Subject: Pet companion robot with charging dock

Hello,

We sell pet goods online, mostly to people who leave a cat or dog alone during the day. We want a small egg-shaped robot that they drive round the home by phone to see and talk to the pet, and a dock where it charges. We plan 30,000 sets a year. The shop price is 99 dollars and rivals undercut each other every season, so a packed set may cost us 40 dollars at most.

The robot must be no more than 140 mm wide and 95 mm high, so that it gets under furniture, and under 400 g, so that it hurts nobody's toes. The dock may take 170 by 200 mm of floor and 70 mm of height. It runs on our 5 V, 2 A USB-C adaptor. The phone link is 2.4 GHz Wi-Fi.

It should drive at 0.2 m/s or more, turn to look about, cross 2 mm floor strips and stop by itself at a stair edge. It needs five hours of running, and a full charge within eight. It must find its dock from across the room without help. The picture should be at least 90 degrees wide and also work in the dark. Voice goes both ways.

Pets shed hair, paw at things and knock them about. A 30 N push on the face must do no harm. The off switch must be out of a paw's reach. The set holds a lithium battery in a home, so it will be tested to IEC 62368-1. We want a pale, smooth body with one dark face and no screws in sight from above.

The maker is a plastics moulder with its own assembly benches. Its tool room doesn't build collapsing cores, and the benches work by hand, with one screwdriver setting throughout.

Regards,
Product manager, pet electronics

The designer's answer:

**1. What the home asks of the robot**

The load cases are small but varied. The robot weighs about 350 g, or 3.4 N, which is rounded up to 3.5 N for the caster's parts. It meets 2 mm strips, stair edges, hair and a 30 N push on the face. Five hours of running sets the battery, and the battery sets much of the layout. At 40 dollars a set, every motor has to earn its place.

**2. Two driven wheels and a trailing caster**

The robot steers by the difference of its wheel speeds and aims its fixed camera by turning on the spot. A panning head would need a third gearmotor and a cable across a moving joint. Four driven wheels would need two more motors and scrub in every turn. Two wheels alone would have to balance and would fall over when switched off. The price aim decides this: two motors and one passive caster.

**3. The battery sets the track**

The robot draws about 3 W. One 2.5 Ah cell gives 2.5 x 3.7 / 3 = 3.1 h, which is too little. Two in parallel give 5 x 3.7 / 3 = 6.2 h. The pack is 69 mm long and lies across the body, above and just ahead of the motors and between the wheels' mudguards, in a bay of 70.4 mm. The wheels then stand 81.6 mm apart, and a body 125 mm across covers them. The pack's middle is 24 mm ahead of the axle, which keeps weight on the caster.

**4. Wheel drive**

- The wheels are 32 mm across. At 300 rpm they give 0.032 x 3.14 x 5 = 0.50 m/s. Software governs this to 0.20 m/s for the sake of stairs.
- I estimate the centre of mass at 10 mm or more ahead of the axle, so the wheels carry about 2.5 N together.
- A 2 mm strip asks 1.25 N x 7.75 mm = 10 N mm of each wheel. The dock's 2.8 mm chocks ask 1.25 x 9.0 = 11 N mm. The 30:1 gearmotor is rated at 20 N mm, and its bridge limits it to 25.
- The gearbox's own bush carries the wheel. The tyre's middle is 6.8 mm from the gearbox, so the moment is 1.25 x 6.8 = 8.5 N mm. A separate outer bearing would add cost for little.
- An acetal hub is pressed on the D shaft. A TPE tyre is stretched into its groove and keyed there.

**5. A caster that swivels under a light load**

The roller trails the swivel by 5.5 mm. With friction of 0.3, each newton of load gives 1.65 N mm to turn it, against an estimated 0.9 N mm of resistance. A steel post bears with its domed tip in an acetal socket. The round fork fills its well to within 0.8 mm, which leaves hair little room. A captive ball would slide in its cup and collect hair.

**6. Stair edges**

Four reflective sensors look down. The front pair leads the trailing roller by 13.5 mm, and the rear pair leads the wheels by 23 mm. Braking at 2.5 m/s², the robot stops from 0.20 m/s in 0.20² / (2 x 2.5) = 0.008 m, which leaves 5.5 mm for the sensors' delay. From 0.25 m/s it would need 12.5 mm and leave only 1 mm, and from the motor's full 0.50 m/s it would need 50 mm, hence the governor.

**7. Shells that part at the widest line**

The shells meet at 36 mm, where the egg is widest, and both lean in from there by 0.7 degree. A joint above the face, at 67 mm, would keep the face in one shell. But the wall has drawn in by some 15 mm there, and only a collapsing core could free it. So the face opening crosses the joint, and the ring's flange lies behind both shells. Four screws go in from below.

Shells, inner frame and battery tray are flame-retardant ABS, as they enclose the cells. The shell walls are 2 mm.

**8. A dark face that sees, hears and takes a push**

- The window is black polycarbonate that passes infrared, so night lamps and range sensor hide behind it. The camera looks through its own clear cover.
- The face unit stands on the lower shell. Two ribs of the crown wait 0.5 mm behind its top, and share the push once it has moved that far.
- A silicone boot is squeezed from 2.0 to 1.5 mm between board and window. It joins the microphone to its pin hole and shuts out the sound of motors and speaker.

**9. A dock that forgives a crooked arrival**

Three coded infrared beams mark left, centre and right. Two receivers at the robot's tail, with a rib between them, tell it which way to turn. It backs in between guides that leave about 7 mm on either side.

Two spring pins, 28 mm apart, meet strips 23 mm wide, so contact holds up to 10 mm off centre. The 5 mm between the strips is wider than a pin's 2.6 mm, so no pin bridges them. A charging coil would need electronics on both sides and closer alignment.

The pins push with 2 x 0.6 = 1.2 N. The wheels rest behind chocks that hold 2.5 x 9.0 / 13.2 = 1.7 N.

**10. Leads**

No cable crosses a moving joint, and none goes to the crown. Apart from the camera's flat cable and the antenna's lead, every lead ends in a keyed plug. The link between the boards has seven ways and the motor plugs six, so these can't be swapped.

**Making, at 30,000 a year**

- Shells, frame, hubs, tyres, caster mouldings, face parts and dock: injection moulding. Walls have draft, and most ribs are no more than 1.3 mm thick at their tips.
- Charging strips, speaker strap, heat spreader and ballast: stamped from strip.
- Caster post: cold headed, with its clip groove turned.
- Gaskets and cushions: die cut.
- Boards: etched and reflowed.
- Bought: gearmotors, battery pack, camera, Wi-Fi module, antenna, speaker, drop sensors, slide switch, spring pins, plugs, roller axle, post clip, feet and screws. All 38 screws are 2 x 6 mm, for the one driver setting.

**Assembly and service**

1. Fit charging strips, drop sensors, speaker and switch into the lower shell.
2. Build the caster, clip it in and screw its socket on.
3. Press the wheels onto the motors and clamp both drives down.
4. Lay in tray, cushions and battery. Screw down the frame, then the boards.
5. Build the face unit, stand it in its notches and screw it down.
6. Plug the other leads from above, the battery last; the face board's plug is already in.
7. Bond ring and rear window into the crown, lower it and close the shell from below.
8. Build the dock: the window from the front, then pins, board and the cover with its ballast from below.

For service, four screws free the crown. The battery lies under the frame, so changing it means unplugging the leads, taking off the rear board, which overlaps two of the frame's screws, and lifting the frame out.

**Check against the brief**

- Robot size: met, 125 mm wide and 82.5 mm high.
- Mass: met by estimate, 350 g.
- Dock size: met, 150 x 181 mm and 59 mm high.
- Speed: to be tested. The 0.20 m/s as governed, which the stair edge calls for, has nothing to spare, so the true speed must be measured.
- Turning to look: met. The axle is 14 mm behind the centre, so a turn sweeps 62.5 + 14 = 76.5 mm of radius.
- 2 mm strips: the belly clears the floor by 4 mm and the torque suffices; grip to be tested.
- Stair edge: to be tested. A robot that tumbles downstairs can hit someone. With the roller trailing, the governed 0.20 m/s leaves 5.5 mm for the sensors' delay. Just after reversing, the roller still points forward and the sensors lead it by only 2.5 mm, so the controller keeps the start to 0.05 m/s, which takes 0.5 mm to stop, until the roller has swung round. How far the robot must drive for that is to be measured.
- Five hours: 6.2 h by calculation with the cells run flat. The robot goes home earlier, at 3.55 V, so this is to be tested.
- Charge in eight hours: 5 Ah / 0.8 A = 6.3 h, about 7 h with the slow finish; to be tested.
- Adaptor: met, the dock draws about 1.5 A of its 2 A.
- Wi-Fi: met, the module and antenna work at 2.4 GHz.
- Finding the dock: to be tested. If the robot arrives askew, with its tail over 10 mm off centre, it gets no contact and must drive out and try again.
- Picture: to be tested. The lens sees 110 degrees, but its gasket and bezel stand close in front and must not cut off the edges. The night view must be tried too.
- Two-way voice: provided; echo to be tested.
- Hair: to be tested.
- Knocks: not shown. A robot that lands hard on its wheels loads the gearboxes' bushes, so their permitted load must be had from the motor's maker and the robot then tried.
- 30 N on the face: to be tested.
- Switch: met while the robot stands on its wheels, as it lies under the belly in a dish. To be tested for a robot that a pet has turned over. A 10 mm knob would then stand 2.8 mm out of its slot, within reach. The 4 mm knob ends 15 - 4 = 11 mm above the floor and the slot's mouth is at 7.8 mm, so the knob sits 3.2 mm inside a slot 3.8 mm wide, too narrow for a paw. The owner moves it with the pin that also presses the pairing button; the slot leaves 1.5 mm for it behind the knob at either end of its travel. Whether 3.2 mm is deep enough has to be tried against a cat's claw.
- IEC 62368-1: to be tested.
- Looks: no screws show from above, but a fine joint shows at the waist and a small dark window at the tail. As the brief wants one dark face, this point stays open until the buyer has been asked about the window.
- 40 dollars: not costed. Two motors, no outer wheel bearings, one screw size and moulds without collapsing cores serve it.

Other trade-offs: ring and rear window are bonded, so a damaged crown is replaced whole. There is no separate stop button; the controller cuts the drive on stall or drop, and on a lost link while a phone steers. The way home to the dock needs no link.

design.py (build123d, millimetres) builds the pieces and their assembly, and ends with product, the parts list, where each made piece names the folder of its shop programs. Its other words: bodies: what moves as one, the first standing still; joins: how the copies of a body hold; joints: a tree, each at 0 in the pose drawn; holds_by: the pair that keeps a setting, or hand, or load; rolls: how it runs on the floor; cables: drawn only; order: each copy with the way it comes from, and how far; show: about six seconds of the product at work; along: threaded on before the wire is fixed; beside: lies by the product; yearly: how many are made in a year; spec: the ratings, loads, sizes and flows of such a product; drives: what moves each axis. Part 1 of 3:

FILE: design.py
"""Egg-shaped pet companion robot and its charging dock. The face looks along -y; the robot's left is +x."""
import functools
import math

from build123d import *


# ---- Mouldings and screws
WALL, RIB, DRAFT, SHEET_CORNER = 2.0, 1.3, 0.7, 2.0
ROOT_R, CORNER_R, TIGHT_R = RIB / 2, 0.8, 0.5  # inside radii: at the root of a wall, between two upright walls, and behind a face that shows or beside another piece
SHUT_OFF, GATE_ROOM = 3.5, 0.6  # the angle at which a mould's halves meet, and the room for a gate's stub
SCREW_D, SCREW_L, PILOT_D, CLEAR_D, BOSS_D = 2.0, 6.0, 1.6, 2.3, 4.4  # one thread-forming screw throughout
FOAM_T, SQUEEZE = 2.0, 0.3  # foam is drawn at its free thickness, and squeezed by this part of it

# ---- Egg: a crown and a fuller belly, both superellipses that meet at the waist
EGG_R, WAIST_Z, TOP_Z, BELLY_Z = 62.5, 36.0, 82.5, 4.0
CROWN_POWER, BELLY_POWER = 2.05, 2.85
LIP_R, LIP_H, LIP_PLAY = 61.5, 2.2, 0.1  # the shells butt flush at the waist, the one line where both leave their moulds
TOWERS = [(side * x, y) for x, y in ((40, -26), (30, 39)) for side in (1, -1)]  # the four shell screws
TOWER_Z, TOWER_D, TOWER_BORE, SEAT_T = 52.0, 7.2, 4.6, 1.6
REAR_W, REAR_H, REAR_Z = 28.0, 10.0, 53.0  # window for the dock's beam
SHELL_GATE, REAR_GATE = (59.4, 0, 34.6), (-10.5, 51.2, 54.0)  # tips of the hidden tabs at which two mouldings are fed

# ---- Face: its own frame has z forward from the window's front, and y up. It stands on the lower shell; the ring comes down before it with the crown
FACE_Y, FACE_Z = -47.1, 46.0
FACE = Location((0, FACE_Y, FACE_Z), (90, 0, 0))
FACE_A, FACE_B, PANE_T, PANE_LAP = 18.7, 17.6, 1.5, 0.6  # the ring's opening, and how far the window reaches behind it
SEAT_A, SEAT_B, SEAT_UP = 26.9, 22.1, -0.8  # the shells' opening
RING_LAND, RING_LIP, KEY_AT, KEY_D = 0.7, 1.4, (FACE_A, 0.5), 2.0
RING_GAP, RING_BACK, RING_T, RING_FLANGE, FLANGE_TOP, RING_GATE = 0.3, -1.9, 1.3, 2.6, 5.0, (9.0, 18.8)  # its flange lies behind both shells
LENS_AT, BEZEL_D, APERTURE_D, LENS_D = (0, 6.6), 13.6, 7.8, 10.0
LENS_COVER_D, LENS_COVER_T, LENS_COVER_Z = 11.0, 1.0, -1.9  # it lies behind the bezel's lip
DOT_AT, DOT_D, DOT_FLANGE = (0, 15.5), 2.0, (3.6, 0.6)
LIGHT_HOLE_AT, MIC_AT, PINHOLE_D = (0, 19.1), (6.9, -11.8), 1.1
RANGER_AT, RANGER_D, RANGER_SINK = (0, -11.8), 6.0, 0.3
WAVE_AT, WAVE_W = (0, -4.7), 0.8  # the marks are slim, so that the window flows between them
WAVE_MARKS = [(0, 0), (1.55, 0), (3.1, 5.6), (4.95, 3.8), (6.5, 0), (8.05, 0)]  # from the middle, and height; 0 is a dot
DIFFUSER, DIFFUSER_Z = (19.6, 7.0, 1.0), -1.0
NIGHT_LAMPS, LAMP_HOLE = [(12, 3.5), (-12, 3.5)], 6.0  # infrared, 0.5 behind the black window
FACE_BOARD_Z, FACE_BOARD_T, CAMERA_Z = -3.0, 1.0, -13.5  # the range sensor's top is 0.5 from 1.2 of window
FACE_BOARD = (19.8, 19.7, 0.9)  # half width, half height, rise of its centre
STAKES, STAKE_D, STAKE_HEAD = [(side * 14.6, y) for y in (-8.8, 9.8) for side in (1, -1)], 1.6, (2.8, 0.6)
CAMERA_SCREWS = [(8.8, 10.3), (-8.8, 10.3)]
CARRIER_X, CARRIER_Z, CARRIER_HEEL, CARRIER_FOOT = 22.2, 22.6, 1.5, (9.0, 10.0, 1.6)  # half width, level of its feet, the edge under them that sits in two notches
CARRIER_SCREWS = [(17.6, -38.5), (-17.6, -38.5)]
FACE_RIB_X, FACE_RIB_Z, FACE_RIB = 8.0, 60.0, (0.9, 6.0)  # two ribs of the crown stand behind the face unit's top: place, level and size of their tips
FACE_RIB_GAP, FACE_RIB_LEAD, RING_SLIDE = 0.5, 1.5, 2.3  # their play and lead-in; the ring rises before them, and slides so far into its seat
GASKET_T, LENS_GASKET = 1.0, (11.0, 5.0)
BOOT_D, BOOT_BORE, BOOT_L, BOOT_LIP, BOOT_SEAT = 3.2, 1.4, 2.0, 0.5, 3.6  # the microphone's boot at its free length, and its hole in the carrier

# ---- Drive
AXLE_Y, WHEEL_R, BED_Z = 14.0, 16.0, 18.0  # BED_Z: the level on which clamps and frame are screwed down
GEARBOX_X, GEARBOX_L, CAN_L, MOTOR_W, MOTOR_H = 34.0, 9.0, 15.0, 12.0, 10.0  # N20 gearmotor
SHAFT_D, SHAFT_FLAT, SHAFT_L = 3.0, 2.5, 10.0
HUB_X, TYRE_W, HUB_FACE_T = GEARBOX_X + 3.3, 7.0, 1.3
HUB_WEB_T = 1.6  # inside the drum the face is thicker, so that it doesn't sink over the ribs
TYRE_X = HUB_X + TYRE_W / 2
HUB_R, DRUM_R, BEAD_R, BEAD_W, BEAD_ROOT, TYRE_KEY, TREADS = 14.5, 12.8, 13.5, 1.2, 0.3, 2.4, 36
SIDE_GAP, TREAD_GAP, WELL_CORNERS = 0.8, 1.3, (1.5, 3.7)  # room round a wheel in its well; inner and outer corners
WELL_X, WELL_W, WELL_L = TYRE_X + HUB_FACE_T / 2, TYRE_W + HUB_FACE_T + 2 * SIDE_GAP, 2 * (WHEEL_R + TREAD_GAP)
CLAMP_X, CLAMP_SPAN, CLAMP_T, CAN_RIB_X = GEARBOX_X - 4, 21.0, 1.6, 14.4
MOTOR_PAD, MOTOR_PAD_X = (9.0, 7.0, FOAM_T), CAN_RIB_X + 6  # foam between clamp and can
CLAMP_SCREWS = [(side * CLAMP_X, AXLE_Y + way * CLAMP_SPAN / 2) for side in (1, -1) for way in (1, -1)]

# ---- Caster: the post bears with its domed tip in an acetal socket. For each newton of load, friction takes 0.9 N mm and the trail gives 1.65 (both at 0.3)
SWIVEL_Y, TRAIL, ROLLER_R, ROLLER_W = -35.5, 5.5, 7.0, 10.0
FORK_R, FORK_Z, FORK_T, FORK_ROUND, FORK_TOP = 14.0, 8.0, 1.4, 3.0, 18.0
AXLE_D, AXLE_L = 2.0, 16.0
POST_D, POST_GRIP, POST_TOP, POST_DOME, COLLAR_D, COLLAR_T = 3.0, 4.4, 33.0, 1.2, 5.0, 0.8
ROOF_Z, ROOF_T = 19.3, 1.5
CLIP_GROOVE, CLIP_T, CLIP_D, CLIP_Z = 2.3, 0.6, 6.0, ROOF_Z + ROOF_T + 0.3  # DIN 6799 2.3; it touches the roof only when the robot is lifted
JOURNAL_L, JOURNAL_PLAY, SOCKET_Z, SOCKET_T, SOCKET_SPAN = 10.8, 0.15, 25.6, 1.6, 16.0
SOCKET_SCREWS = [(side * SOCKET_SPAN / 2, SWIVEL_Y) for side in (1, -1)]

# ---- Belly fittings. The front drop sensors lead the roller by 13.5, and the robot stops within 8 from the 0.20 m/s to which it is governed
FRONT_DROPS, DROP_PORT_D, DROP_D, DROP_H = [(side * 25.5, -43.5, 15.5) for side in (1, -1)], 4.6, 6.0, 8.0
REAR_DROPS = [(side * 37.5, 37.2, 18.5) for side in (1, -1)]  # behind the wheels, for backing up
DROPS = FRONT_DROPS + REAR_DROPS
SPEAKER_AT, SPEAKER_D, SPEAKER_MOUTH, SPEAKER_H, SPEAKER_SEAT = (0, -5), 28.0, 22.0, 5.0, 7.0
SPEAKER_Z = SPEAKER_SEAT + FOAM_T * (1 - SQUEEZE)
STRAP_SPAN, STRAP_W, STRAP_T = 39.0, 8.0, 0.8
SWITCH_AT, SWITCH_Z, SWITCH_SPAN, SWITCH_TRAVEL, SWITCH_PLATE, KNOB_L = (0, 31.5), 15.0, 15.0, 3.0, 0.6, 4.0
SWITCH_SLOT = (SWITCH_TRAVEL + 6, 3.6)  # the knob ends inside it; at either end of the travel 1.5 is left behind the knob for the owner's pin
DISH, DISH_Z = (12.0, 6.0), 7.8  # the roof of the finger dish round the switch's slot
PAD_PITCH, PAD_W, PAD_T, PAD_Y, PAD_Z, PAD_FLANGE, PAD_CORNER = 28.0, 23.0, 0.5, 50.0, (5.8, 20.5), 8.0, 1.0  # two strips on the tail skid meet the contacts up to 10 off centre
SKID_W, SKID_L, SKID_Z = 52.0, 9.6, 4.8
PADS = (PAD_PITCH / 2, -PAD_PITCH / 2)
PAD_SCREWS, PAD_CORE_Z = [(x, PAD_Y - 3.8) for x in PADS], 12.0  # their bosses are cored from below
STRAP_SCREWS = [(side * STRAP_SPAN / 2, SPEAKER_AT[1]) for side in (1, -1)]
SWITCH_SCREWS = [(side * SWITCH_SPAN / 2, SWITCH_AT[1]) for side in (1, -1)]

# ---- Battery, frame and boards
PACK, BAY_L = (69.0, 37.2, 18.8), 70.4  # two protected 18650 cells side by side in a sleeve, sold 68 to 70 long
PACK_Y, PACK_Z, PACK_PLAY = -10.3, 23.8, 0.3
CUSHION = (64.0, 20.0, FOAM_T)  # one under the pack and one on it
TRAY_FLOOR_Z, TRAY_WALL_Z, TRAY_LIP_Y = PACK_Z - FOAM_T * (1 - SQUEEZE), 38.0, 7.0
SADDLES, SADDLE_END, HORN_L = (25.0, 32.0), 0.2, 7.0  # ribs that carry the tray, and back its front wall
DECK_Z, DECK_T = PACK_Z + PACK[2] + FOAM_T * (1 - SQUEEZE), 1.6
LEGS = [(side * x, y) for x, y in ((39.8, -12), (21, 37)) for side in (1, -1)]
BOARD_T, DRIVE_Z, REAR_BOARD_Z, MAIN_T, MAIN_Z = 1.6, 49.8, 48.0, 1.2, 61.8
DRIVE_BOARD = (-35.0, -19.0, 35.0, 33.0)
DRIVE_SCREWS = [(side * 31.5, y) for y in (-15.5, 30) for side in (1, -1)]
MAIN_BOARD = (-25.5, -28.0, 25.5, 24.5)
MAIN_SCREWS = [(side * 21.5, y) for y in (-24, 20.5) for side in (1, -1)]
REAR_BOARD = (-21.5, 37.0, 21.5, 50.0)
REAR_SCREWS = [(18.3, 45), (-18.3, 45)]
RECEIVERS, DIVIDER_Y, SHADE_W = [(4, 40.6), (-4, 40.6)], (43.8, 52.0), 10.0  # a T-shaped rib hides the beam from either receiver once it is 7 degrees to the other side
BUTTON_AT, BUTTON_HOLE = (10.5, REAR_BOARD[3] - 2.2, REAR_BOARD_Z + BOARD_T + 0.7), 1.3  # pairing button, pressed with a pin through the rear window
ANTENNA, FIN_AT = (30.0, 10.0, 0.4), (-44.5, -2.5)
MODULE_AT, MODULE = (0, 11), (18.0, 19.2, 3.2)  # ESP32-S3-WROOM-1U
THERMAL_PAD = (14.0, 11.0, 1.0)
SPREADER_T, SPREADER_X, SPREADER_END, SPREADER_TOP, SPREADER_FOOT = 0.8, 16.0, 25.0, (24.0, 17.0), 8.0
SPREADER_RISE = MODULE[2] + THERMAL_PAD[2] * 0.85

# ---- Dock: its own frame has the tray's centre as origin, and the robot comes from -y
DOCK = Location((165, 5, 0), (0, 0, 4))
PARKED_Y = -20.0  # the egg's centre as it charges: there the guides leave it 7 to either side
DOCK_R, TRAY_Z, BANK_Z, BANK_Y = 75.0, 3.0, 18.0, (27.0, 43.0)
SOLE_Z, STEP_Z, APRON = 0.4, 1.4, 18.0  # the tray's underside, the edge that the caster climbs, and the slope behind it
FOOT_D, FOOT_T = 8.0, 1.0
RIM_Z = 10.0  # the bank falls to this at the rim
BEACON_R, BEACON_Z, SKIRT_R = 26.0, 59.0, 35.0
BEACON_Y = PARKED_Y + EGG_R + 2.5 + BEACON_R
BEACON_WINDOW = (35.0, 55.5, 8.0)  # sill, head, and its ends before the tower's axis
BEACON_GATE = (22.0, BEACON_Y - BEACON_WINDOW[2], 45.0)  # the tip of the hidden tab at which the window is fed
GUIDE_R, GUIDE_Y, GUIDE_Z, GUIDE_LEAD = 63.0, (4.0, 27.0), (33.0, 35.0), (5.0, 35)  # lead-in: length and angle
CONTACT_Z, CONTACT_D, CONTACT_L, CONTACT_FLANGE, CONTACT_CUP = 13.0, 4.0, 10.0, (5.5, 0.8), (1.8, 3.5)  # a spring-loaded pin's barrel
PLUNGER_D, CONTACT_TRAVEL = 2.6, 3.0
CONTACT_Y = PARKED_Y + PAD_Y + PAD_T - CONTACT_TRAVEL / 2  # the free tip: the parked robot presses it half way in
BARREL_Y = CONTACT_Y + CONTACT_TRAVEL + 0.3
CHOCK_W, CHOCK_L, CHOCK_H = 28.0, 18.0, 2.8  # the wheels rest behind them, where the robot's weight holds 1.7 N against the contacts' 1.2
CHOCK_Y = PARKED_Y + AXLE_Y - math.sqrt(WHEEL_R ** 2 - (WHEEL_R - CHOCK_H) ** 2)
CHOCK_CORE_Z = TRAY_Z - 0.6  # the chocks are cored from below
COVER_T, COVER_Y, COVER_SEAT = 1.6, BANK_Y[0] + 5.4, 4.6
COVER_SCREWS = [(side * x, y) for x, y in ((48, 41), (25, BEACON_Y + 13)) for side in (1, -1)]
DOCK_FEET = [(side * x, y) for x, y in ((40, -46), (36, 52)) for side in (1, -1)]
BALLAST, BALLAST_Y, BALLAST_HOLE, BALLAST_PEGS = (58.0, 22.0, 2.0), 64.0, 3.2, [(22, 0), (-22, 0)]
BEACON_BOARD, BEACON_BOARD_Y, BEACON_BOARD_Z = (-15.0, 0.0, 15.0, 52.0), BEACON_Y + 14.5, 4.0
BOARD_SHOULDER, BOARD_GRIP, BOARD_FORK_X = (1.6, 2.5), 8.0, 9.0  # two forks under the tower's roof take the board's shoulders, and two on the cover its foot
BEACON_BOARD_AT = Location((0, BEACON_BOARD_Y, BEACON_BOARD_Z), (90, 0, 0))
EMITTERS, BAFFLE_PEGS, USB_AT = [(x, 43) for x in (-8, 0, 8)], [(9.5, 33), (-9.5, 33)], (0, 24)

# ---- JST plugs: pitch, width beyond the end pins, depth, socket's height, mated height
JST = {"SH": (1.0, 3.0, 2.9, 4.3, 6.3), "ZH": (1.5, 3.0, 3.5, 4.5, 6.0), "PH": (2.0, 3.9, 4.5, 6.0, 8.0)}
BOARD_TOPS = {
    "Drive board": Location((0, 0, DRIVE_Z + BOARD_T)),
    "Main board": Location((0, 0, MAIN_Z + MAIN_T)),
    "Rear board": Location((0, 0, REAR_BOARD_Z + BOARD_T)),
    "Face board": FACE * Location((0, 0, FACE_BOARD_Z - FACE_BOARD_T)),
    "Dock board": DOCK * BEACON_BOARD_AT * Location((0, 0, BOARD_T)),
}
LINK_Y = 4.75  # the ribbon between drive board and main board
SOCKETS = {  # board, series, ways, x, y, turn
    "battery": ("Drive board", "PH", 3, 31, 4.5, 90),
    "left motor": ("Drive board", "ZH", 6, 31, 18, 90),
    "right motor": ("Drive board", "ZH", 6, -31, 18, 270),
    "left drop": ("Drive board", "ZH", 3, 31, -6, 90),
    "right drop": ("Drive board", "ZH", 3, -31, -7, 270),
    "left rear drop": ("Drive board", "ZH", 3, 23.5, 30, 180),
    "right rear drop": ("Drive board", "ZH", 3, -23.5, 30, 180),
    "link down": ("Drive board", "ZH", 7, -31, LINK_Y, 270),  # one way more than the motors' plugs, so that the leads can't be swapped
    "charge": ("Drive board", "PH", 2, 13, 29.5, 180),
    "switch": ("Drive board", "ZH", 2, -2.5, 30, 180),
    "rear down": ("Drive board", "ZH", 4, -12, 30, 180),
    "rear up": ("Rear board", "ZH", 4, -12, 39.8, 0),
    "link up": ("Main board", "ZH", 7, -21.5, LINK_Y, 270),
    "speaker": ("Main board", "ZH", 2, 21.5, -14, 90),
    "face up": ("Main board", "SH", 10, -21, -11.5, 270),
    "face down": ("Face board", "SH", 10, -14.3, 0.5, 90),
    "contacts": ("Dock board", "PH", 2, 0, 5, 0),
}
CAMERA_SOCKET_AT = (0, -23)

UP = (Align.CENTER, Align.CENTER, Align.MIN)
SLOPE = math.tan(math.radians(DRAFT))


# ================================================================ Shared features

def turned(*points):
    """A body of revolution about z, through (radius, z) corners."""
    with BuildPart() as body:
        with BuildSketch(Plane.XZ):
            Polygon(*points, align=None)
        revolve(axis=Axis.Z)
    return body.part


def peg(at, d, root, tip, draft=DRAFT):
    """A round boss or core pin along z: d across at its tip, and wider toward its root."""
    wide = d / 2 + abs(tip - root) * math.tan(math.radians(draft))
    return turned((0, root), (wide, root), (d / 2, tip), (0, tip)).moved(Location(at))


def pad(at, w, l, root, tip, r=0.0, draft=DRAFT):
    """A rib or pocket along z: w by l with corners r at its tip, and wider toward its root."""
    more = abs(tip - root) * math.tan(math.radians(draft))
    with BuildPart() as body:
        for z, grow in ((root, more), (tip, 0)):
            with BuildSketch(Plane.XY.offset(z)), Locations(at):
                RectangleRounded(w + 2 * grow, l + 2 * grow, r + grow) if r else Rectangle(w + 2 * grow, l + 2 * grow)
        loft(ruled=True)
    return body.part


def oval(*rows):
    """A ruled body through ellipses (half width, half height, rise of the centre, z)."""
    with BuildPart() as body:
        for a, b, rise, z in rows:
            with BuildSketch(Plane.XY.offset(z)), Locations((0, rise)):
                Ellipse(b, a, rotation=-90)
        loft(ruled=True)
    return body.part


def pin(at, d, z0, z1):
    """A plain pin hole along z."""
    return peg(at, d, z0, z1, 0)


def pilot(at, mouth, floor):
    """The cored hole in which a screw forms its thread."""
    return peg(at, PILOT_D - abs(floor - mouth) * 2 * math.tan(math.radians(0.55)), mouth, floor, 0.55)


def gate_tab(tip, length):
    """A short stud along y behind a window."""
    return peg((tip[0], tip[2]), 2.2, -tip[1] - length, -tip[1]).rotate(Axis.X, 90)


def corners(body, way, least):
    """The edges at which two faces meet at more than least degrees: in a ridge (way 1) or in a hollow (-1)."""
    sides = {}
    for face in body.faces():
        for edge in face.edges():
            sides.setdefault(edge, []).append((face.normal_at(edge @ 0.5), edge % 0.5))
    turn = lambda first, second: first[0].get_signed_angle(second[0], first[1])
    return ShapeList(edge for edge, pair in sides.items() if len(pair) == 2 and way * turn(*pair) > least)


def inside_corners(body, least=20):
    return corners(body, -1, least)


def ridges(body, least=20):
    return corners(body, 1, least)


def both_sides(body):
    return [body, body.mirror(Plane.YZ)]


def egg_radius(z, inset=0.0):
    height, power = (TOP_Z - WAIST_Z, CROWN_POWER) if z > WAIST_Z else (WAIST_Z - BELLY_Z, BELLY_POWER)
    rise = abs(z - WAIST_Z)
    return (EGG_R - inset - rise * SLOPE) * (1 - (rise / (height - inset)) ** power) ** (1 / power)


@functools.cache
def half_egg(way, inset=0.0):
    """The crown (way 1) or the belly (-1), moved in from the skin by inset. Both lean in from the waist by the draft."""
    pole, power = (TOP_Z - inset, CROWN_POWER) if way > 0 else (BELLY_Z + inset, BELLY_POWER)
    levels = [WAIST_Z + (pole - WAIST_Z) * math.sin(math.radians(a)) ** (2 / power) for a in (4, 10, 18, 28, 40, 52, 64, 74, 82)]
    with BuildPart() as body:
        with BuildSketch(Plane.XZ):
            with BuildLine():
                Spline((EGG_R - inset, WAIST_Z), *[(egg_radius(z, inset), z) for z in levels], (0, pole), tangents=[(-SLOPE, way), (-1, 0)], tangent_scalars=(1, 1))
                Polyline((0, pole), (0, WAIST_Z), (EGG_R - inset, WAIST_Z))
            make_face()
        revolve(axis=Axis.Z)
    return body.part.rotate(Axis.Z, 20)


@functools.cache
def egg(inset=0.0):
    with BuildPart() as body:
        add([half_egg(1, inset), half_egg(-1, inset)])
    return body.part


def ring_seat(play=0.0, back=-8.0, front=18.0, slope=0.0):
    """The plug that the face ring makes in the shells, in the face's frame."""
    return oval(*[(SEAT_A + more, SEAT_B + more, SEAT_UP, z) for z, more in ((back, play), (front, play - slope * (front - back)))])


def ring_rim(inward, steps=32):
    """Points where the ring's seat, drawn in by inward, meets the skin, in the face's frame."""
    return [Vector(x, y + SEAT_UP, math.sqrt(egg_radius(FACE_Z + y + SEAT_UP) ** 2 - x * x) + FACE_Y) for x, y, _ in hoop(SEAT_A - inward, SEAT_B - inward, 0, steps)]


def hoop(a, b, z, steps=32):
    return [Vector(a * math.cos(2 * math.pi * k / steps), b * math.sin(2 * math.pi * k / steps), z) for k in range(steps)]


def funnel(*loops):
    """A ruled body through closed curves of equally many points."""
    return Solid.make_loft([Wire([Edge.make_spline(loop, periodic=True, parameters=list(range(len(loop) + 1)))]) for loop in loops], ruled=True)


def rear_seat(play=0.0):
    """The tapered plug that the rear window makes in the upper shell."""
    return pad((0, 0), REAR_W - 2 + 2 * play, REAR_H - 2 + 2 * play, -EGG_R, -52, REAR_H / 2 - 1.5 + play, 12).moved(Location((0, 0, REAR_Z), (90, 0, 0)))


def wheel_well(grow, root, tip, y=AXLE_Y):
    """The left wheel's well in plan, grown by a wall's thickness."""
    with BuildPart() as well:
        for z, more in ((root, grow + abs(tip - root) * SLOPE), (tip, grow)):
            with BuildSketch(Plane.XY.offset(z)) as plan, Locations((WELL_X, y)):
                Rectangle(WELL_W + 2 * more, WELL_L + 2 * more)
                for end, r in zip((0, -1), WELL_CORNERS):
                    fillet(plan.vertices().group_by(Axis.X)[end], r + more)
        loft(ruled=True)
    return well.part


def trough(wall=0.0):
    """The battery tray's room, along x; with wall, its outside."""
    r = PACK[2] / 2 + PACK_PLAY + wall
    with BuildPart() as room:
        with BuildSketch(Plane.YZ), Locations((PACK_Y, TRAY_FLOOR_Z - wall)):
            Trapezoid(PACK[1] - PACK[2] + 2 * (r + 30 * SLOPE), 30, 90 + DRAFT, align=(Align.CENTER, Align.MIN))
        extrude(amount=BAY_L / 2, both=True)
        fillet(room.edges().filter_by(Axis.X).group_by(Axis.Z)[0], r)
    return room.part


def skid(inset=0.0):
    """The hollow tail skid, which backs the charging pads; its front is sloped for door sills."""
    rear, sole = PAD_Y - 0.3, SKID_Z + inset * 0.9
    with BuildPart() as body:
        add(pad((0, rear - SKID_L / 2), SKID_W - 2 * inset, SKID_L - 2 * inset, PAD_Z[1] + 2 + inset, sole, 2.4 - inset, 1))
        split(bisect_by=Plane((0, rear - SKID_L / 2, SKID_Z), z_dir=(0, 0.6, 1)).offset(inset * 0.9), keep=Keep.TOP)
    return body.part


def pad_slots(grow=0.0):
    """The two slots behind the skid through which the charging pads drop."""
    with BuildPart() as slots:
        add([pad((x, PAD_Y + 0.1), PAD_W + 0.4 + 2 * grow, 1.3 + 2 * grow, SKID_Z + 1, PAD_Z[1] + 1.5) for x in PADS])
        add(skid(grow), mode=Mode.SUBTRACT)
    return slots.part


def waveform():
    """The seven dots and four bars that light up as the robot speaks."""
    with BuildSketch() as marks:
        for x, height in WAVE_MARKS:
            with Locations(*[(u, WAVE_AT[1]) for u in sorted({x, -x})]):
                SlotOverall(height, WAVE_W, rotation=90) if height else Circle(WAVE_W / 2)
    return marks.sketch


def shaft_section(tight=0.0):
    """The N20's D shaft: 3 across, 2.5 over the flat."""
    with BuildSketch() as section:
        Circle((SHAFT_D - tight) / 2)
        with Locations((0, SHAFT_FLAT - tight / 2)):
            Rectangle(SHAFT_D, SHAFT_D, mode=Mode.SUBTRACT)
    return section.sketch


def cut_sheet(length, width, thickness):
    with BuildPart() as sheet:
        with BuildSketch():
            RectangleRounded(length, width, SHEET_CORNER)
        extrude(amount=thickness)
    return sheet.part


def board_blank(box, holes, thickness=BOARD_T):
    x0, y0, x1, y1 = box
    with BuildPart() as board:
        with BuildSketch():
            with Locations(((x0 + x1) / 2, (y0 + y1) / 2)):
                RectangleRounded(x1 - x0, y1 - y0, 2)
            with Locations(*holes):
                Circle(1.1, mode=Mode.SUBTRACT)
        extrude(amount=thickness)
    return board.part


# ================================================================ Shells

def face_rib():
    """The left one of the crown's two ribs that take a push on the face; its slanted tip leads it past the face board's edge."""
    thick, long = FACE_RIB
    front = FACE_Y - FACE_BOARD_Z + FACE_BOARD_T + FACE_RIB_GAP
    with BuildPart() as rib:
        add(pad((FACE_RIB_X, front + long / 2), thick, long, TOP_Z, FACE_RIB_Z))
        chamfer(rib.edges().group_by(Axis.Z)[0].sort_by(Axis.Y)[0], FACE_RIB_LEAD)
        add(egg(WALL / 2), mode=Mode.INTERSECT)
    return rib.part


def make_upper_shell():
    with BuildPart() as bosses:
        for x, y in TOWERS:
            add(peg((x, y), BOSS_D - 0.2, TOP_Z, TOWER_Z))
            add(pad((math.hypot(x, y) + 7, 0), 14, 0.9, TOP_Z, TOWER_Z + 1.5).rotate(Axis.Z, math.degrees(math.atan2(y, x))))
        add(egg(WALL / 2), mode=Mode.INTERSECT)
    with BuildPart() as shell:
        add(half_egg(1))
        add(half_egg(1, WALL), mode=Mode.SUBTRACT)
        add(peg((0, 0), 2 * LIP_R, WAIST_Z - 1, WAIST_Z + LIP_H + 0.3), mode=Mode.SUBTRACT)
        add([bosses.part, pad(SHELL_GATE[:2], 1.6, 4, WAIST_Z + 12, SHELL_GATE[2])])
        add([pilot(at, TOWER_Z, TOWER_Z + 9.5) for at in TOWERS], mode=Mode.SUBTRACT)
        add([ring_seat().moved(FACE), rear_seat()], mode=Mode.SUBTRACT)
        add(both_sides(face_rib()))
    return shell.part


def motor_cradle():
    """The left motor's bed: three notched ribs, a box round the gearbox, two screw bosses, and the wall of the wheel's well."""
    bed = WHEEL_R - MOTOR_H / 2
    stop, shoulder = WELL_X - WELL_W / 2 - RIB / 2 - GEARBOX_X, GEARBOX_X - GEARBOX_L - 0.8
    with BuildPart() as can_ribs:
        add([pad((x, AXLE_Y), RIB, MOTOR_W + 5, 0, BED_Z) for x in (CAN_RIB_X, shoulder)])
        with BuildSketch(Plane.YZ), Locations((AXLE_Y, WHEEL_R)):
            half = MOTOR_W / 2 + 0.05
            Polygon((-3.6, -5), (3.6, -5), (half, -2.4), (half + 0.1, 3), (-half - 0.1, 3), (-half, -2.4), align=None)
        extrude(amount=GEARBOX_X, mode=Mode.SUBTRACT)
    with BuildPart() as cradle:
        add([wheel_well(RIB, 0, BED_Z), pad((GEARBOX_X + 0.12 + stop / 2, AXLE_Y), stop, MOTOR_W + 5, 0, BED_Z)])
        add([pad((CLAMP_X, AXLE_Y), RIB, MOTOR_W + 5, 0, BED_Z)] + [pad((shoulder + 5.5, AXLE_Y + way * (MOTOR_W + 5 - RIB) / 2), 11, RIB, 0, BED_Z) for way in (1, -1)])
        add(pad((CLAMP_X, AXLE_Y), 3, MOTOR_W + 0.06, BED_Z + 1, bed), mode=Mode.SUBTRACT)
        add(pad((GEARBOX_X + 1.5, AXLE_Y), 5, 4.6, BED_Z + 1, WHEEL_R - 2.4), mode=Mode.SUBTRACT)
        add(can_ribs.part)
        add([peg((CLAMP_X, AXLE_Y + way * CLAMP_SPAN / 2), BOSS_D, 0, BED_Z) for way in (1, -1)])
    return cradle.part


def saddle(x):
    """A rib under the battery tray, with a horn before its front wall."""
    front = PACK_Y - PACK[1] / 2 - PACK_PLAY - RIB - 0.15
    with BuildPart() as rib:
        with BuildSketch(Plane.YZ.offset(x)):
            Polygon((SADDLE_END + 0.3, 0), (SADDLE_END, PACK_Z), (front + 2, PACK_Z + 8), (front + 2, TRAY_WALL_Z), (front - 2, TRAY_WALL_Z), (front - HORN_L, PACK_Z), (front - HORN_L - 0.3, 0), align=None)
        extrude(amount=RIB, both=True)
        add(pad((x, PACK_Y), RIB - 0.3, 2 * EGG_R, 0, TRAY_WALL_Z + 1, 0, 0.5), mode=Mode.INTERSECT)
        add(trough(RIB), mode=Mode.SUBTRACT)
    return rib.part


def carrier_seat():
    """A screw boss for the face carrier's left foot, on a rib whose notch takes the carrier's lower edge."""
    x, y = CARRIER_SCREWS[0]
    with BuildPart() as seat:
        add([peg((x, y), BOSS_D, 0, CARRIER_Z), pad((x, y - 4), RIB, 10, 0, CARRIER_Z)])
        add(pad((x, FACE_Y + (PANE_T - FACE_BOARD_Z) / 2), 4, -FACE_BOARD_Z - PANE_T + 0.1, CARRIER_Z + 1, CARRIER_Z - CARRIER_HEEL - 0.3, 0, 3), mode=Mode.SUBTRACT)
    return seat.part


def finger_dish(wall=0.0):
    return pad(SWITCH_AT, DISH[0] + wall, DISH[1] + wall, BELLY_Z - 1, DISH_Z + wall, (DISH[1] + wall) / 2 - 0.5, 45)


def make_lower_shell():
    swivel = (0, SWIVEL_Y)
    with BuildPart() as speaker_seat:
        add(peg(SPEAKER_AT, SPEAKER_D + 2.8, 0, SPEAKER_Z + 1.9))
        add([peg(SPEAKER_AT, SPEAKER_D + 0.4, SPEAKER_Z + 2.3, SPEAKER_SEAT), peg(SPEAKER_AT, SPEAKER_MOUTH, SPEAKER_SEAT + 1, -1)], mode=Mode.SUBTRACT)
    with BuildPart() as inside:
        add([*both_sides(motor_cradle()), *both_sides(carrier_seat()), *[rib for x in SADDLES for rib in both_sides(saddle(x))], speaker_seat.part])
        add([peg(swivel, 2 * FORK_R + 4.2, 0, ROOF_Z + ROOF_T), *[peg(at, BOSS_D, ROOF_Z, SOCKET_Z) for at in SOCKET_SCREWS]])
        add([peg(at, TOWER_D, 0, TOWER_Z) for at in TOWERS])
        add([peg(at, BOSS_D + 0.6, 0, BED_Z) for at in LEGS])
        add([peg((x, y), DROP_D + 2.6, 0, z + 5) for x, y, z in DROPS] + [pad((x, AXLE_Y + WELL_L / 2 + RIB), 3, 2, 0, BED_Z - 0.5) for x, *_ in REAR_DROPS])
        add([peg(at, BOSS_D, 0, SPEAKER_Z + SPEAKER_H) for at in STRAP_SCREWS])
        add([finger_dish(1.7), pad(SWITCH_AT, SWITCH_SPAN - 3, 6, 0, SWITCH_Z), *[peg(at, BOSS_D, 0, SWITCH_Z) for at in SWITCH_SCREWS]])  # the switch shuts its own opening
        add(egg(WALL / 2), mode=Mode.INTERSECT)
    with BuildPart() as skid_pod:
        add(skid())
        add(egg(WALL / 2), mode=Mode.SUBTRACT)
    with BuildPart() as shell:
        add(half_egg(-1))
        add(half_egg(-1, WALL), mode=Mode.SUBTRACT)
        room, lip, crest = EGG_R - WALL, LIP_R - LIP_PLAY, WAIST_Z + LIP_H
        add(turned((room, WAIST_Z), (lip, WAIST_Z), (lip, crest - 0.5), (lip - 0.3, crest), (room, crest)).rotate(Axis.Z, 20))
        add(ring_seat(0.05).moved(FACE), mode=Mode.SUBTRACT)
        add(pad_slots(), mode=Mode.SUBTRACT)
        add(both_sides(wheel_well(RIB + 0.2, WAIST_Z, BED_Z + 0.02)), mode=Mode.SUBTRACT)  # the mudguards' corners
        add([inside.part, skid_pod.part])
        add(skid(1.8), mode=Mode.SUBTRACT)
        add([peg(at, BOSS_D, SKID_Z + 1, PAD_Z[1]) for at in PAD_SCREWS])
        add(both_sides(wheel_well(0, 0, BED_Z + 0.5)), mode=Mode.SUBTRACT)
        add([peg(swivel, 2 * FORK_R + 1.2, 0, ROOF_Z), pin(swivel, POST_D + 0.8, ROOF_Z - 1, CLIP_Z)], mode=Mode.SUBTRACT)
        add([peg(at, TOWER_BORE, 0, TOWER_Z - SEAT_T) for at in TOWERS], mode=Mode.SUBTRACT)
        add([pin(at, CLEAR_D, TOWER_Z - 2, TOWER_Z) for at in TOWERS], mode=Mode.SUBTRACT)
        add([peg((x, y), DROP_PORT_D, 0, z + 1) for x, y, z in DROPS], mode=Mode.SUBTRACT)
        add([pin((x, y), DROP_D + 0.1, z, z + 5) for x, y, z in DROPS], mode=Mode.SUBTRACT)
        add([pilot(at, BED_Z, 9.5) for at in CLAMP_SCREWS] + [pilot(at, BED_Z, 10.8) for at in LEGS], mode=Mode.SUBTRACT)
        add([pilot(at, SPEAKER_Z + SPEAKER_H, 6.5) for at in STRAP_SCREWS] + [pilot(at, SWITCH_Z, DISH_Z + 1.1) for at in SWITCH_SCREWS], mode=Mode.SUBTRACT)
        add([pilot(at, SOCKET_Z, ROOF_Z + 1.3) for at in SOCKET_SCREWS] + [pilot(at, CARRIER_Z, 12.5) for at in CARRIER_SCREWS] + [pilot(at, PAD_Z[1], PAD_CORE_Z + 1.4) for at in PAD_SCREWS], mode=Mode.SUBTRACT)
        add([peg(at, 2.2, 0, PAD_CORE_Z) for at in PAD_SCREWS], mode=Mode.SUBTRACT)
        add([finger_dish(), pad(SWITCH_AT, *SWITCH_SLOT, 0, SWITCH_Z + 1, 0.6)], mode=Mode.SUBTRACT)
        with BuildSketch(), Locations(SPEAKER_AT):  # speaker grille
            for x in (-7.6, -3.8, 0, 3.8, 7.6):
                with Locations((x, 0)):
                    SlotOverall(2 * math.sqrt((SPEAKER_MOUTH / 2 - 1) ** 2 - x * x), 2.4, rotation=90)
        extrude(amount=SPEAKER_SEAT, mode=Mode.SUBTRACT)
    return shell.part


def make_rear_window():
    x, y, z = BUTTON_AT
    with BuildPart() as window:
        add(rear_seat(-0.03))
        add(egg(WALL), mode=Mode.SUBTRACT)
        add([gate_tab(REAR_GATE, 5), peg((x, z), BUTTON_HOLE + 2, -EGG_R, -y - 3.6).rotate(Axis.X, 90)])  # the tube leads a pin to the pairing button
        add(egg(), mode=Mode.INTERSECT)
        add(peg((x, z), BUTTON_HOLE, -EGG_R, -y - 3).rotate(Axis.X, 90), mode=Mode.SUBTRACT)
    return window.part


# ================================================================ Face

def face_funnel(wall=0.0):
    """The dish from the window's edge out to the ring's rim; with wall, its back."""
    edge, rim = hoop(FACE_A - 0.3 + wall, FACE_B - 0.3 + wall, RING_LIP - wall), [p - Vector(0, 0, wall) for p in ring_rim(RING_LAND - wall)]
    return funnel(edge, [a + (b - a) * 1.25 for a, b in zip(edge, rim)], hoop(40, 36, 25))


def make_face_ring():
    """It goes into the crown from inside. Its back stays clear of the window, past which it is lowered."""
    def skin(inset):
        return egg(inset).moved(FACE.inverse())

    with BuildPart() as hollow:
        add(skin(WALL + RING_T))
        add(face_funnel(RING_T - 0.1), mode=Mode.SUBTRACT)
    with BuildPart() as flange:
        add(ring_seat(RING_FLANGE, RING_BACK))
        split(bisect_by=Plane.XZ.offset(-FLANGE_TOP), keep=Keep.TOP)
        add(skin(WALL + 0.05), mode=Mode.INTERSECT)
    with BuildPart() as bore:  # with the key at its side
        add(oval((FACE_A + 0.05, FACE_B + 0.05, 0, RING_BACK - 1), (FACE_A - 0.02, FACE_B - 0.02, 0, 3)))
        add(pin(KEY_AT, KEY_D, RING_GAP, 4), mode=Mode.SUBTRACT)
    with BuildPart() as ring:
        add(ring_seat(-0.02, RING_BACK, slope=SLOPE))
        add(skin(0), mode=Mode.INTERSECT)
        add(flange.part)
        add(hollow.part, mode=Mode.SUBTRACT)
        add(face_funnel(), mode=Mode.SUBTRACT)
        clear = PANE_LAP + RING_GAP
        add([oval((FACE_A + clear + 0.1, FACE_B + clear + 0.1, 0, RING_BACK - 1), (FACE_A + clear, FACE_B + clear, 0, RING_GAP)), pad((0, -14), 2 * EGG_R, 50, RING_BACK - 1, RING_GAP)], mode=Mode.SUBTRACT)
        add([bore.part, pin(LIGHT_HOLE_AT, PINHOLE_D, RING_BACK - 1, 3), pad((0, LIGHT_HOLE_AT[1] - 0.9), 2.4, 3, RING_BACK - 1, RING_GAP)], mode=Mode.SUBTRACT)
    return ring.part


def make_face_window():
    """The second shot, over the diffuser. The range sensor looks through it at a shallow round recess."""
    with BuildPart() as window:
        add(oval((FACE_A + PANE_LAP, FACE_B + PANE_LAP, 0, -PANE_T), (FACE_A + PANE_LAP - 0.05, FACE_B + PANE_LAP - 0.05, 0, 0)))
        add([peg(at, d, 0.5, -PANE_T - 0.5, 1) for at, d in ((LENS_AT, BEZEL_D + 0.2), (DOT_AT, DOT_D + 0.1), (MIC_AT, PINHOLE_D))], mode=Mode.SUBTRACT)
        add([peg(RANGER_AT, RANGER_D, 0.5, -RANGER_SINK, 10), make_waveform_diffuser()], mode=Mode.SUBTRACT)
    return window.part


def make_lens_cover():
    """A flat at its rim leaves room for the gate's stub."""
    with BuildPart() as cover:
        Cylinder(LENS_COVER_D / 2, LENS_COVER_T, align=UP)
        split(bisect_by=Plane.YZ.offset(LENS_COVER_D / 2 - GATE_ROOM), keep=Keep.BOTTOM)
    return cover.part


def make_light_pipe():
    """Its origin is at the window's back, which traps its flange in the carrier. The flange has a flat for the gate's stub."""
    r, (flange, thick) = DOT_D / 2, DOT_FLANGE
    with BuildPart() as pipe:
        add(turned((0, -thick), (flange / 2, -thick), (flange / 2, 0), (r, 0), (r, PANE_T - 0.2), (r - 0.2, PANE_T), (0, PANE_T)))
        split(bisect_by=Plane.YZ.offset(flange / 2 - GATE_ROOM), keep=Keep.BOTTOM)
    return pipe.part


def make_waveform_diffuser():
    with BuildPart() as diffuser:
        with BuildSketch(Plane.XY.offset(DIFFUSER_Z)), Locations(WAVE_AT):
            RectangleRounded(DIFFUSER[0], DIFFUSER[1], 1)
        extrude(amount=-DIFFUSER[2])
        extrude(waveform(), amount=DIFFUSER_Z)
    return diffuser.part


def carrier_foot():
    """The carrier's left foot with its gusset, in the face's frame."""
    (wide, long, thick), sole = CARRIER_FOOT, CARRIER_Z - FACE_Z
    end = FACE_BOARD_Z - long
    with BuildPart() as foot:
        with BuildSketch(Plane.YZ.offset(CARRIER_X)):
            Polygon((sole, FACE_BOARD_Z), (sole + 0.1, end), (sole + thick + 2, end), (-1, FACE_BOARD_Z - 1), (-0.9, FACE_BOARD_Z), align=None)
        extrude(amount=-2 * RIB)
        add(pad((CARRIER_X - RIB / 2, 0), RIB - 2 * long * SLOPE, 2 * EGG_R, FACE_BOARD_Z, end), mode=Mode.INTERSECT)
        add(pad((CARRIER_X - wide / 2, sole + thick / 2), wide - 2 * long * SLOPE, thick - 0.2, FACE_BOARD_Z, end, 0, 0.55))
        x, y = CARRIER_SCREWS[0]
        add(pin((x, y), CLEAR_D, CARRIER_Z - 1, CARRIER_Z + thick + 1).moved(FACE.inverse()), mode=Mode.SUBTRACT)
    return foot.part


def make_face_carrier(staked=True):
    """A black plate between window and board, with a chamber for each lamp and sensor. Its collar is the lens's bezel, and keeps the lamps' light out."""
    front, back, seat = -PANE_T, FACE_BOARD_Z, LENS_COVER_Z + LENS_COVER_T
    behind, (head, high) = back - FACE_BOARD_T, STAKE_HEAD
    with BuildPart() as carrier:
        with BuildSketch(Plane.XY.offset(front)):
            Ellipse(FACE_A + PANE_LAP - 0.1, FACE_B + PANE_LAP - 0.1)
            RectangleRounded(2 * CARRIER_X, FACE_Z - CARRIER_Z + CARRIER_HEEL, 0.6, align=(Align.CENTER, Align.MAX))
        extrude(amount=back - front)
        with Locations(LENS_AT):
            add(turned((0, front), (BEZEL_D / 2, front), (BEZEL_D / 2, -0.3), (BEZEL_D / 2 - 0.3, 0), (LENS_D / 2, 0), (APERTURE_D / 2, -0.35), (0, -0.35)))
        add([*both_sides(carrier_foot()), *[peg(at, BOSS_D - 0.4, back, CAMERA_Z) for at in CAMERA_SCREWS]])
        add([pin(at, STAKE_D, back, behind - (0 if staked else high * (head / STAKE_D) ** 2)) for at in STAKES])
        if staked:
            add([pin(at, head, behind, behind - high) for at in STAKES])
        add([peg(LENS_AT, LENS_COVER_D + 0.2, back - 1, seat, 3), pin(LENS_AT, APERTURE_D, back, 0)], mode=Mode.SUBTRACT)
        add([pad(WAVE_AT, DIFFUSER[0] + 2 * GATE_ROOM, DIFFUSER[1] + 0.2, 0, back, 1), pad(RANGER_AT, 8.4, 4.2, 0, back, 1)], mode=Mode.SUBTRACT)
        add([pin(DOT_AT, DOT_FLANGE[0] + 0.15, front - DOT_FLANGE[1] - 0.05, front), pin(DOT_AT, DOT_D + 0.7, back, front), pin(MIC_AT, BOOT_SEAT, back, front)], mode=Mode.SUBTRACT)
        add([peg(at, LAMP_HOLE - 1, front, back, 18) for at in NIGHT_LAMPS], mode=Mode.SUBTRACT)
        add([pilot(at, CAMERA_Z, back - 0.5) for at in CAMERA_SCREWS], mode=Mode.SUBTRACT)
    return carrier.part


def make_face_board():
    with BuildPart() as board:
        with BuildSketch():
            with Locations((0, FACE_BOARD[2])):
                Ellipse(FACE_BOARD[0], FACE_BOARD[1])
            for spots, d in (([LENS_AT], LENS_D + 0.6), (CAMERA_SCREWS, BOSS_D + 0.3), (STAKES, STAKE_D + 0.2)):
                with Locations(*spots):
                    Circle(d / 2, mode=Mode.SUBTRACT)
        extrude(amount=FACE_BOARD_T)
    return board.part


def make_lens_gasket():
    with BuildPart() as gasket:
        Cylinder(LENS_GASKET[0] / 2, GASKET_T, align=UP)
        Hole(LENS_GASKET[1] / 2)
    return gasket.part


def make_microphone_boot():
    """Squeezed between board and window, it seals the microphone to its pin hole, and keeps out the sound of speaker and motors."""
    with BuildPart() as boot:
        Cylinder(BOOT_D / 2, BOOT_L, align=UP)
        chamfer(boot.edges().filter_by(GeomType.CIRCLE), BOOT_LIP)
        Hole(BOOT_BORE / 2)
    return boot.part


def make_camera():
    """Sensor board, holder and M8 x 0.5 lens, in the face's frame."""
    front = LENS_COVER_Z - GASKET_T * (1 - SQUEEZE)
    with BuildPart() as camera:
        with BuildSketch(Plane.XY.offset(CAMERA_Z)):
            with Locations((0, LENS_AT[1] + 0.5)):
                RectangleRounded(23, 16, 1.5)
            with Locations(*CAMERA_SCREWS):
                Circle(1.1, mode=Mode.SUBTRACT)
        extrude(amount=-1)
        with Locations((*LENS_AT, CAMERA_Z)):
            Box(12, 12, 3.5, align=UP)
        with Locations((0, LENS_AT[1] - 4, CAMERA_Z - 1.6)):
            Box(15, 4, 1.2)
        with Locations(LENS_AT):
            add(turned((0, CAMERA_Z), (4, CAMERA_Z), (4, front - 3.5), (LENS_D / 2, front - 3.5), (LENS_D / 2, front), (2.4, front), (1.6, front - 0.7), (0.9, front - 0.35), (0, front - 0.25)))
    return camera.part


# ================================================================ Drive; wheel and motor have z along the axle, outward

def make_gearmotor():
    tail = -GEARBOX_L - CAN_L
    with BuildPart() as motor:
        with BuildSketch():
            RectangleRounded(MOTOR_W, MOTOR_H, 0.6)
        extrude(amount=-GEARBOX_L)
        with Locations(*[(0, way * MOTOR_H / 2, -GEARBOX_L * part) for way in (1, -1) for part in (0.28, 0.72)]):
            Box(MOTOR_W - 4, 1.6, 2.6, mode=Mode.SUBTRACT)
        with BuildSketch(Plane.XY.offset(-GEARBOX_L)):
            Circle(MOTOR_W / 2)
            Rectangle(MOTOR_W, MOTOR_H, mode=Mode.INTERSECT)
        extrude(amount=-CAN_L)
        with Locations((0, 2.5, tail - 0.6)):  # encoder board
            Box(MOTOR_W, MOTOR_H + 5, 1.2)
        with Locations((0, 7.6, tail - 2.9)):  # its socket
            Box(10.5, 4.5, 3.5)
        add([pin((0, 0), 9, tail - 5.2, tail), pin((0, 0), 4, 0, 0.7)])
        add(pin((0, 0), SHAFT_D + 0.04, -4, 1), mode=Mode.SUBTRACT)
    return motor.part


def make_gearmotor_shaft():
    with BuildPart() as shaft:
        extrude(shaft_section(), amount=SHAFT_L)
        add(turned((0, 0), (SHAFT_D, 0), (SHAFT_D, SHAFT_L - SHAFT_D / 2 - 0.3), (SHAFT_D / 2 - 0.3, SHAFT_L), (0, SHAFT_L)), mode=Mode.INTERSECT)
        add(pin((0, 0), SHAFT_D, -3.95, 2))
    return shaft.part


def tyre_keys(long, play=0.0):
    """Two ribs across the drum, which carry the torque into notches of the tyre."""
    with BuildPart() as keys:
        with Locations((0, 0, BEAD_W)), GridLocations(0, 2 * DRUM_R, 1, 2):
            Box(TYRE_KEY + 2 * play, 2 * (BEAD_R - DRUM_R) - 0.2 + 2 * play, long, align=UP)
    return keys.part


def make_wheel_hub():
    outer, bore = TYRE_W + HUB_FACE_T, GEARBOX_X + SHAFT_L - HUB_X
    floor = outer - HUB_WEB_T
    with BuildPart() as hub:
        add(turned((0, floor), (DRUM_R - 1.2, floor), (DRUM_R - 1.1, 0), (BEAD_R - 0.4, 0), (BEAD_R, 0.6), (BEAD_R, BEAD_W), (DRUM_R, BEAD_W),
                   (DRUM_R, TYRE_W), (HUB_R, TYRE_W), (HUB_R, outer), (0, outer)))
        fillet(hub.edges().group_by(Axis.Z)[-1].filter_by(GeomType.CIRCLE), 0.8)
        add(peg((0, 0), SHAFT_D + 3.4, floor, 0))
        with PolarLocations(0, 6):
            add(pad((DRUM_R / 2 + 0.9, 0), DRUM_R - 3, 0.8, floor, 1.5, 0, 0.55))
        fillet(inside_corners(hub.part).filter_by_position(Axis.Z, floor / 2, floor - 1), ROOT_R)
        fillet(inside_corners(hub.part).filter_by_position(Axis.Z, floor - 0.1, outer), TIGHT_R)
        fillet(inside_corners(hub.part).group_by(Axis.Z)[0], BEAD_ROOT)
        add(tyre_keys(TYRE_W - BEAD_W - 1.5))
        extrude(shaft_section(0.08), amount=bore, mode=Mode.SUBTRACT)  # the flat drives it; the well's outer wall keeps it on
        add(peg((0, 0), SHAFT_FLAT - 0.8, -0.1, 0.8, 45), mode=Mode.SUBTRACT)
    return hub.part

def make_tyre():
    with BuildPart() as tyre:
        grip = DRUM_R - 0.1  # stretched onto the drum
        add(turned((BEAD_R, 0), (WHEEL_R, 0), (WHEEL_R, TYRE_W), (grip, TYRE_W), (grip, BEAD_W), (BEAD_R, BEAD_W)))
        fillet(tyre.edges().filter_by(GeomType.CIRCLE).group_by(SortBy.RADIUS)[-1], 0.9)
        for z, r in ((TYRE_W, TIGHT_R + 0.1), (BEAD_W, BEAD_ROOT + 0.1)):  # the bore's edges clear the radii in the hub's groove
            fillet(tyre.edges().filter_by(GeomType.CIRCLE).filter_by_position(Axis.Z, z - 0.1, z + 0.1).sort_by(SortBy.RADIUS)[0], r)
        with BuildSketch(), PolarLocations(WHEEL_R + 0.15, TREADS, start_angle=180 / TREADS):  # tread
            Circle(0.6)
        extrude(amount=TYRE_W, mode=Mode.SUBTRACT)
        add(tyre_keys(TYRE_W, 0.03), mode=Mode.SUBTRACT)
    return tyre.part


def make_motor_clamp():
    """Strap and mudguard in one, the same on both sides; its origin is above the axle's line, midway between the wheels, level with the rim of the well."""
    top, start, end = WHEEL_R + MOTOR_H / 2 - BED_Z, CAN_RIB_X, WELL_X - WELL_W / 2 - 0.5
    pocket = top + FOAM_T * (1 - SQUEEZE)
    guard = {}
    for grow in (0, RIB):
        with BuildPart() as guard[grow]:
            add(wheel_well(grow - WHEEL_R * SLOPE, 0, WHEEL_R + 1, 0))
            with Locations((WELL_X, 0, WHEEL_R - BED_Z)):
                Cylinder(WELL_L / 2 + grow - 0.1, 2 * WELL_W, rotation=(0, 90, 0), mode=Mode.INTERSECT)
            fillet(guard[grow].edges().filter_by(GeomType.ELLIPSE), ROOT_R + grow)
    with BuildPart() as strap:
        add(pad(((start + end) / 2, 0), end - start, MOTOR_W + 3.2, 0, pocket + RIB))
        fillet(strap.edges().filter_by(Axis.X).group_by(Axis.Z)[-1], ROOT_R + RIB)
        add(pad((CLAMP_X + 3, 0), 14, CLAMP_SPAN + 6, 0, CLAMP_T, 3))
        fillet(inside_corners(strap.part).group_by(Axis.Z)[-1], ROOT_R)
    with BuildPart() as tunnel:
        add(pad((GEARBOX_X / 2 + 0.3, 0), GEARBOX_X, MOTOR_W + 0.1, -1, top + 0.1))
        fillet(tunnel.edges().filter_by(Axis.X).group_by(Axis.Z)[-1], ROOT_R)
        fillet(tunnel.edges().filter_by(Axis.Y).group_by(Axis.Z)[-1], TIGHT_R)
    with BuildPart() as recess:
        add(pad((MOTOR_PAD_X, 0), MOTOR_PAD[0] + 2 * TIGHT_R, MOTOR_PAD[1] + 2 * TIGHT_R, top, pocket, SHEET_CORNER))
        fillet(recess.edges().group_by(Axis.Z)[-1], TIGHT_R)
    with BuildPart() as clamp:
        add([guard[RIB].part, strap.part])
        fillet(inside_corners(clamp.part).filter_by_position(Axis.X, end - RIB, end), ROOT_R)
        add([guard[0].part, tunnel.part, recess.part], mode=Mode.SUBTRACT)
        add([pin((CLAMP_X, way * CLAMP_SPAN / 2), CLEAR_D, 0, top) for way in (1, -1)], mode=Mode.SUBTRACT)
    return clamp.part


def make_motor_pad():
    return cut_sheet(*MOTOR_PAD)


# ================================================================ Caster; the fork's origin is on the floor under the swivel

def make_caster_fork():
    with BuildPart() as fork:
        add(turned((0, FORK_Z), (FORK_R, FORK_Z), (FORK_R - 0.1, FORK_Z + 7), (FORK_R - 1.2, FORK_Z + 7), (FORK_R - 1.3, FORK_Z + FORK_T), (0, FORK_Z + FORK_T)))
        for level, r in ((1, FORK_ROUND - 1.3), (0, FORK_ROUND)):
            fillet(fork.edges().filter_by(GeomType.CIRCLE).group_by(Axis.Z)[level], r)
        with BuildPart():  # hood over the roller
            with Locations((0, TRAIL, ROLLER_R)):
                Sphere(ROLLER_R + 0.5 + FORK_T, rotation=(0, 90, 0))
            add(pad((0, TRAIL), ROLLER_W + 0.4 + 2 * FORK_T, 30, FORK_Z + 0.5, FORK_TOP), mode=Mode.INTERSECT)
            add(turned((0, FORK_Z), (FORK_R - FORK_ROUND, FORK_Z + 0.5), (FORK_R - 0.5, FORK_Z + FORK_ROUND), (FORK_R - 0.5, FORK_TOP), (0, FORK_TOP)), mode=Mode.INTERSECT)
        with BuildPart() as ear:
            with BuildSketch(Plane.YZ.offset(ROLLER_W / 2 + 0.3)), Locations((TRAIL, ROLLER_R)):
                Circle(2.4)
                Polygon((-2.4, 0), (2.4, 0), (2.6, 2), (-2.6, 2), align=None)
            extrude(amount=(AXLE_L - ROLLER_W) / 2 - 0.3)
        add([*both_sides(ear.part), peg((0, 0), POST_D + 3.4, FORK_Z + 1, FORK_TOP)])
        with BuildPart(mode=Mode.SUBTRACT):
            with Locations((0, TRAIL, ROLLER_R)):
                Sphere(ROLLER_R + 0.5, rotation=(0, 90, 0))
            add(pad((0, TRAIL), ROLLER_W + 0.3, 30, ROLLER_R - 3, FORK_TOP), mode=Mode.INTERSECT)
        add(pin((0, 0), POST_D - 0.06, ROLLER_R, FORK_TOP), mode=Mode.SUBTRACT)
        with Locations((0, TRAIL, ROLLER_R)):
            Cylinder(AXLE_D / 2 - 0.03, AXLE_L, rotation=(0, 90, 0), mode=Mode.SUBTRACT)
    return fork.part


def make_caster_roller():
    with BuildPart() as roller:
        Sphere(ROLLER_R)
        Box(2 * ROLLER_R + 1, 2 * ROLLER_R + 1, ROLLER_W, mode=Mode.INTERSECT)
        for way in (1, -1):  # cored from both ends
            add(turned((2.3, way * ROLLER_W / 2), (2.4, way * 0.8), (3.7, way * 0.8), (3.8, way * ROLLER_W / 2)), mode=Mode.SUBTRACT)
        Hole(AXLE_D / 2 + 0.1)
    return roller.part


def make_caster_post():
    """Its origin is under the collar; the lower end is knurled."""
    r, groove, top = POST_D / 2, CLIP_Z - FORK_TOP, POST_TOP - FORK_TOP
    with BuildPart() as post:
        add(turned((0, -POST_GRIP), (r - 0.3, -POST_GRIP), (r, 0.3 - POST_GRIP), (r, 0), (COLLAR_D / 2, 0), (COLLAR_D / 2, COLLAR_T), (r, COLLAR_T), (r, groove),
                   (CLIP_GROOVE / 2, groove), (CLIP_GROOVE / 2, groove + CLIP_T + 0.05), (r, groove + CLIP_T + 0.05), (r, top), (0, top)))
        fillet(post.edges().group_by(Axis.Z)[-1].filter_by(GeomType.CIRCLE), POST_DOME)
    return post.part


def make_caster_socket():
    """A blind journal on a flange, whose two recesses sit over the shell's bosses."""
    mouth, r, under, top = POST_TOP - JOURNAL_L, (POST_D + JOURNAL_PLAY) / 2, SOCKET_Z - 1, SOCKET_Z + SOCKET_T
    with BuildPart() as socket:
        add([pad((0, 0), SOCKET_SPAN + 7, 7, under, top, 3.4), peg((0, 0), POST_D + 3.2, under, POST_TOP + 1.8), peg((0, 0), POST_D + 3.2, under, mouth)])
        add(turned((0, mouth), (r + 0.4, mouth), (r, mouth + 0.4), (r, POST_TOP), (0, POST_TOP)), mode=Mode.SUBTRACT)
        for x, _ in SOCKET_SCREWS:
            add([peg((x, 0), BOSS_D + 0.15, under, SOCKET_Z, 10), pin((x, 0), CLEAR_D, under, top)], mode=Mode.SUBTRACT)
    return socket.part


def make_roller_axle():
    """Three grooves along its outer half raise the ridges that hold it in the fork."""
    with BuildPart() as axle:
        Cylinder(AXLE_D / 2, AXLE_L, align=UP)
        chamfer(axle.edges().filter_by(GeomType.CIRCLE), 0.2)
        with Locations((0, 0, AXLE_L / 2)), PolarLocations(AXLE_D / 2, 3):
            Cone(0.05, 0.25, AXLE_L / 2, align=UP, mode=Mode.SUBTRACT)
    return axle.part


def make_post_clip():
    with BuildPart() as clip:
        with BuildSketch():
            Circle(CLIP_D / 2)
            Circle(CLIP_GROOVE / 2, mode=Mode.SUBTRACT)
            Polygon((0, -0.97), (1, -0.97), (3.5, -1.8), (3.5, 1.8), (1, 0.97), (0, 0.97), align=None, mode=Mode.SUBTRACT)
        extrude(amount=CLIP_T)
    return clip.part


# ================================================================ Belly fittings

def make_charging_pad():
    """An angle of strip that drops through the belly behind the skid. Its origin is under its screw hole; its lead is soldered to the flange beforehand."""
    t, reach, drop = PAD_T, PAD_Y - PAD_SCREWS[0][1], PAD_Z[1] - PAD_Z[0]
    with BuildPart() as strip:
        with BuildSketch(Plane.YZ):
            with BuildLine():
                FilletPolyline((reach - PAD_FLANGE, t / 2), (reach + t / 2, t / 2), (reach + t / 2, -drop), radius=1.5 * t)
            trace(line_width=t)
        extrude(amount=PAD_W / 2, both=True)
        fillet(strip.edges().filter_by(Axis.Y).group_by(Axis.Z)[0] + strip.edges().filter_by(Axis.Z).group_by(Axis.Y)[0], PAD_CORNER)
        add(pin((0, 0), CLEAR_D, 0, t), mode=Mode.SUBTRACT)
    return strip.part
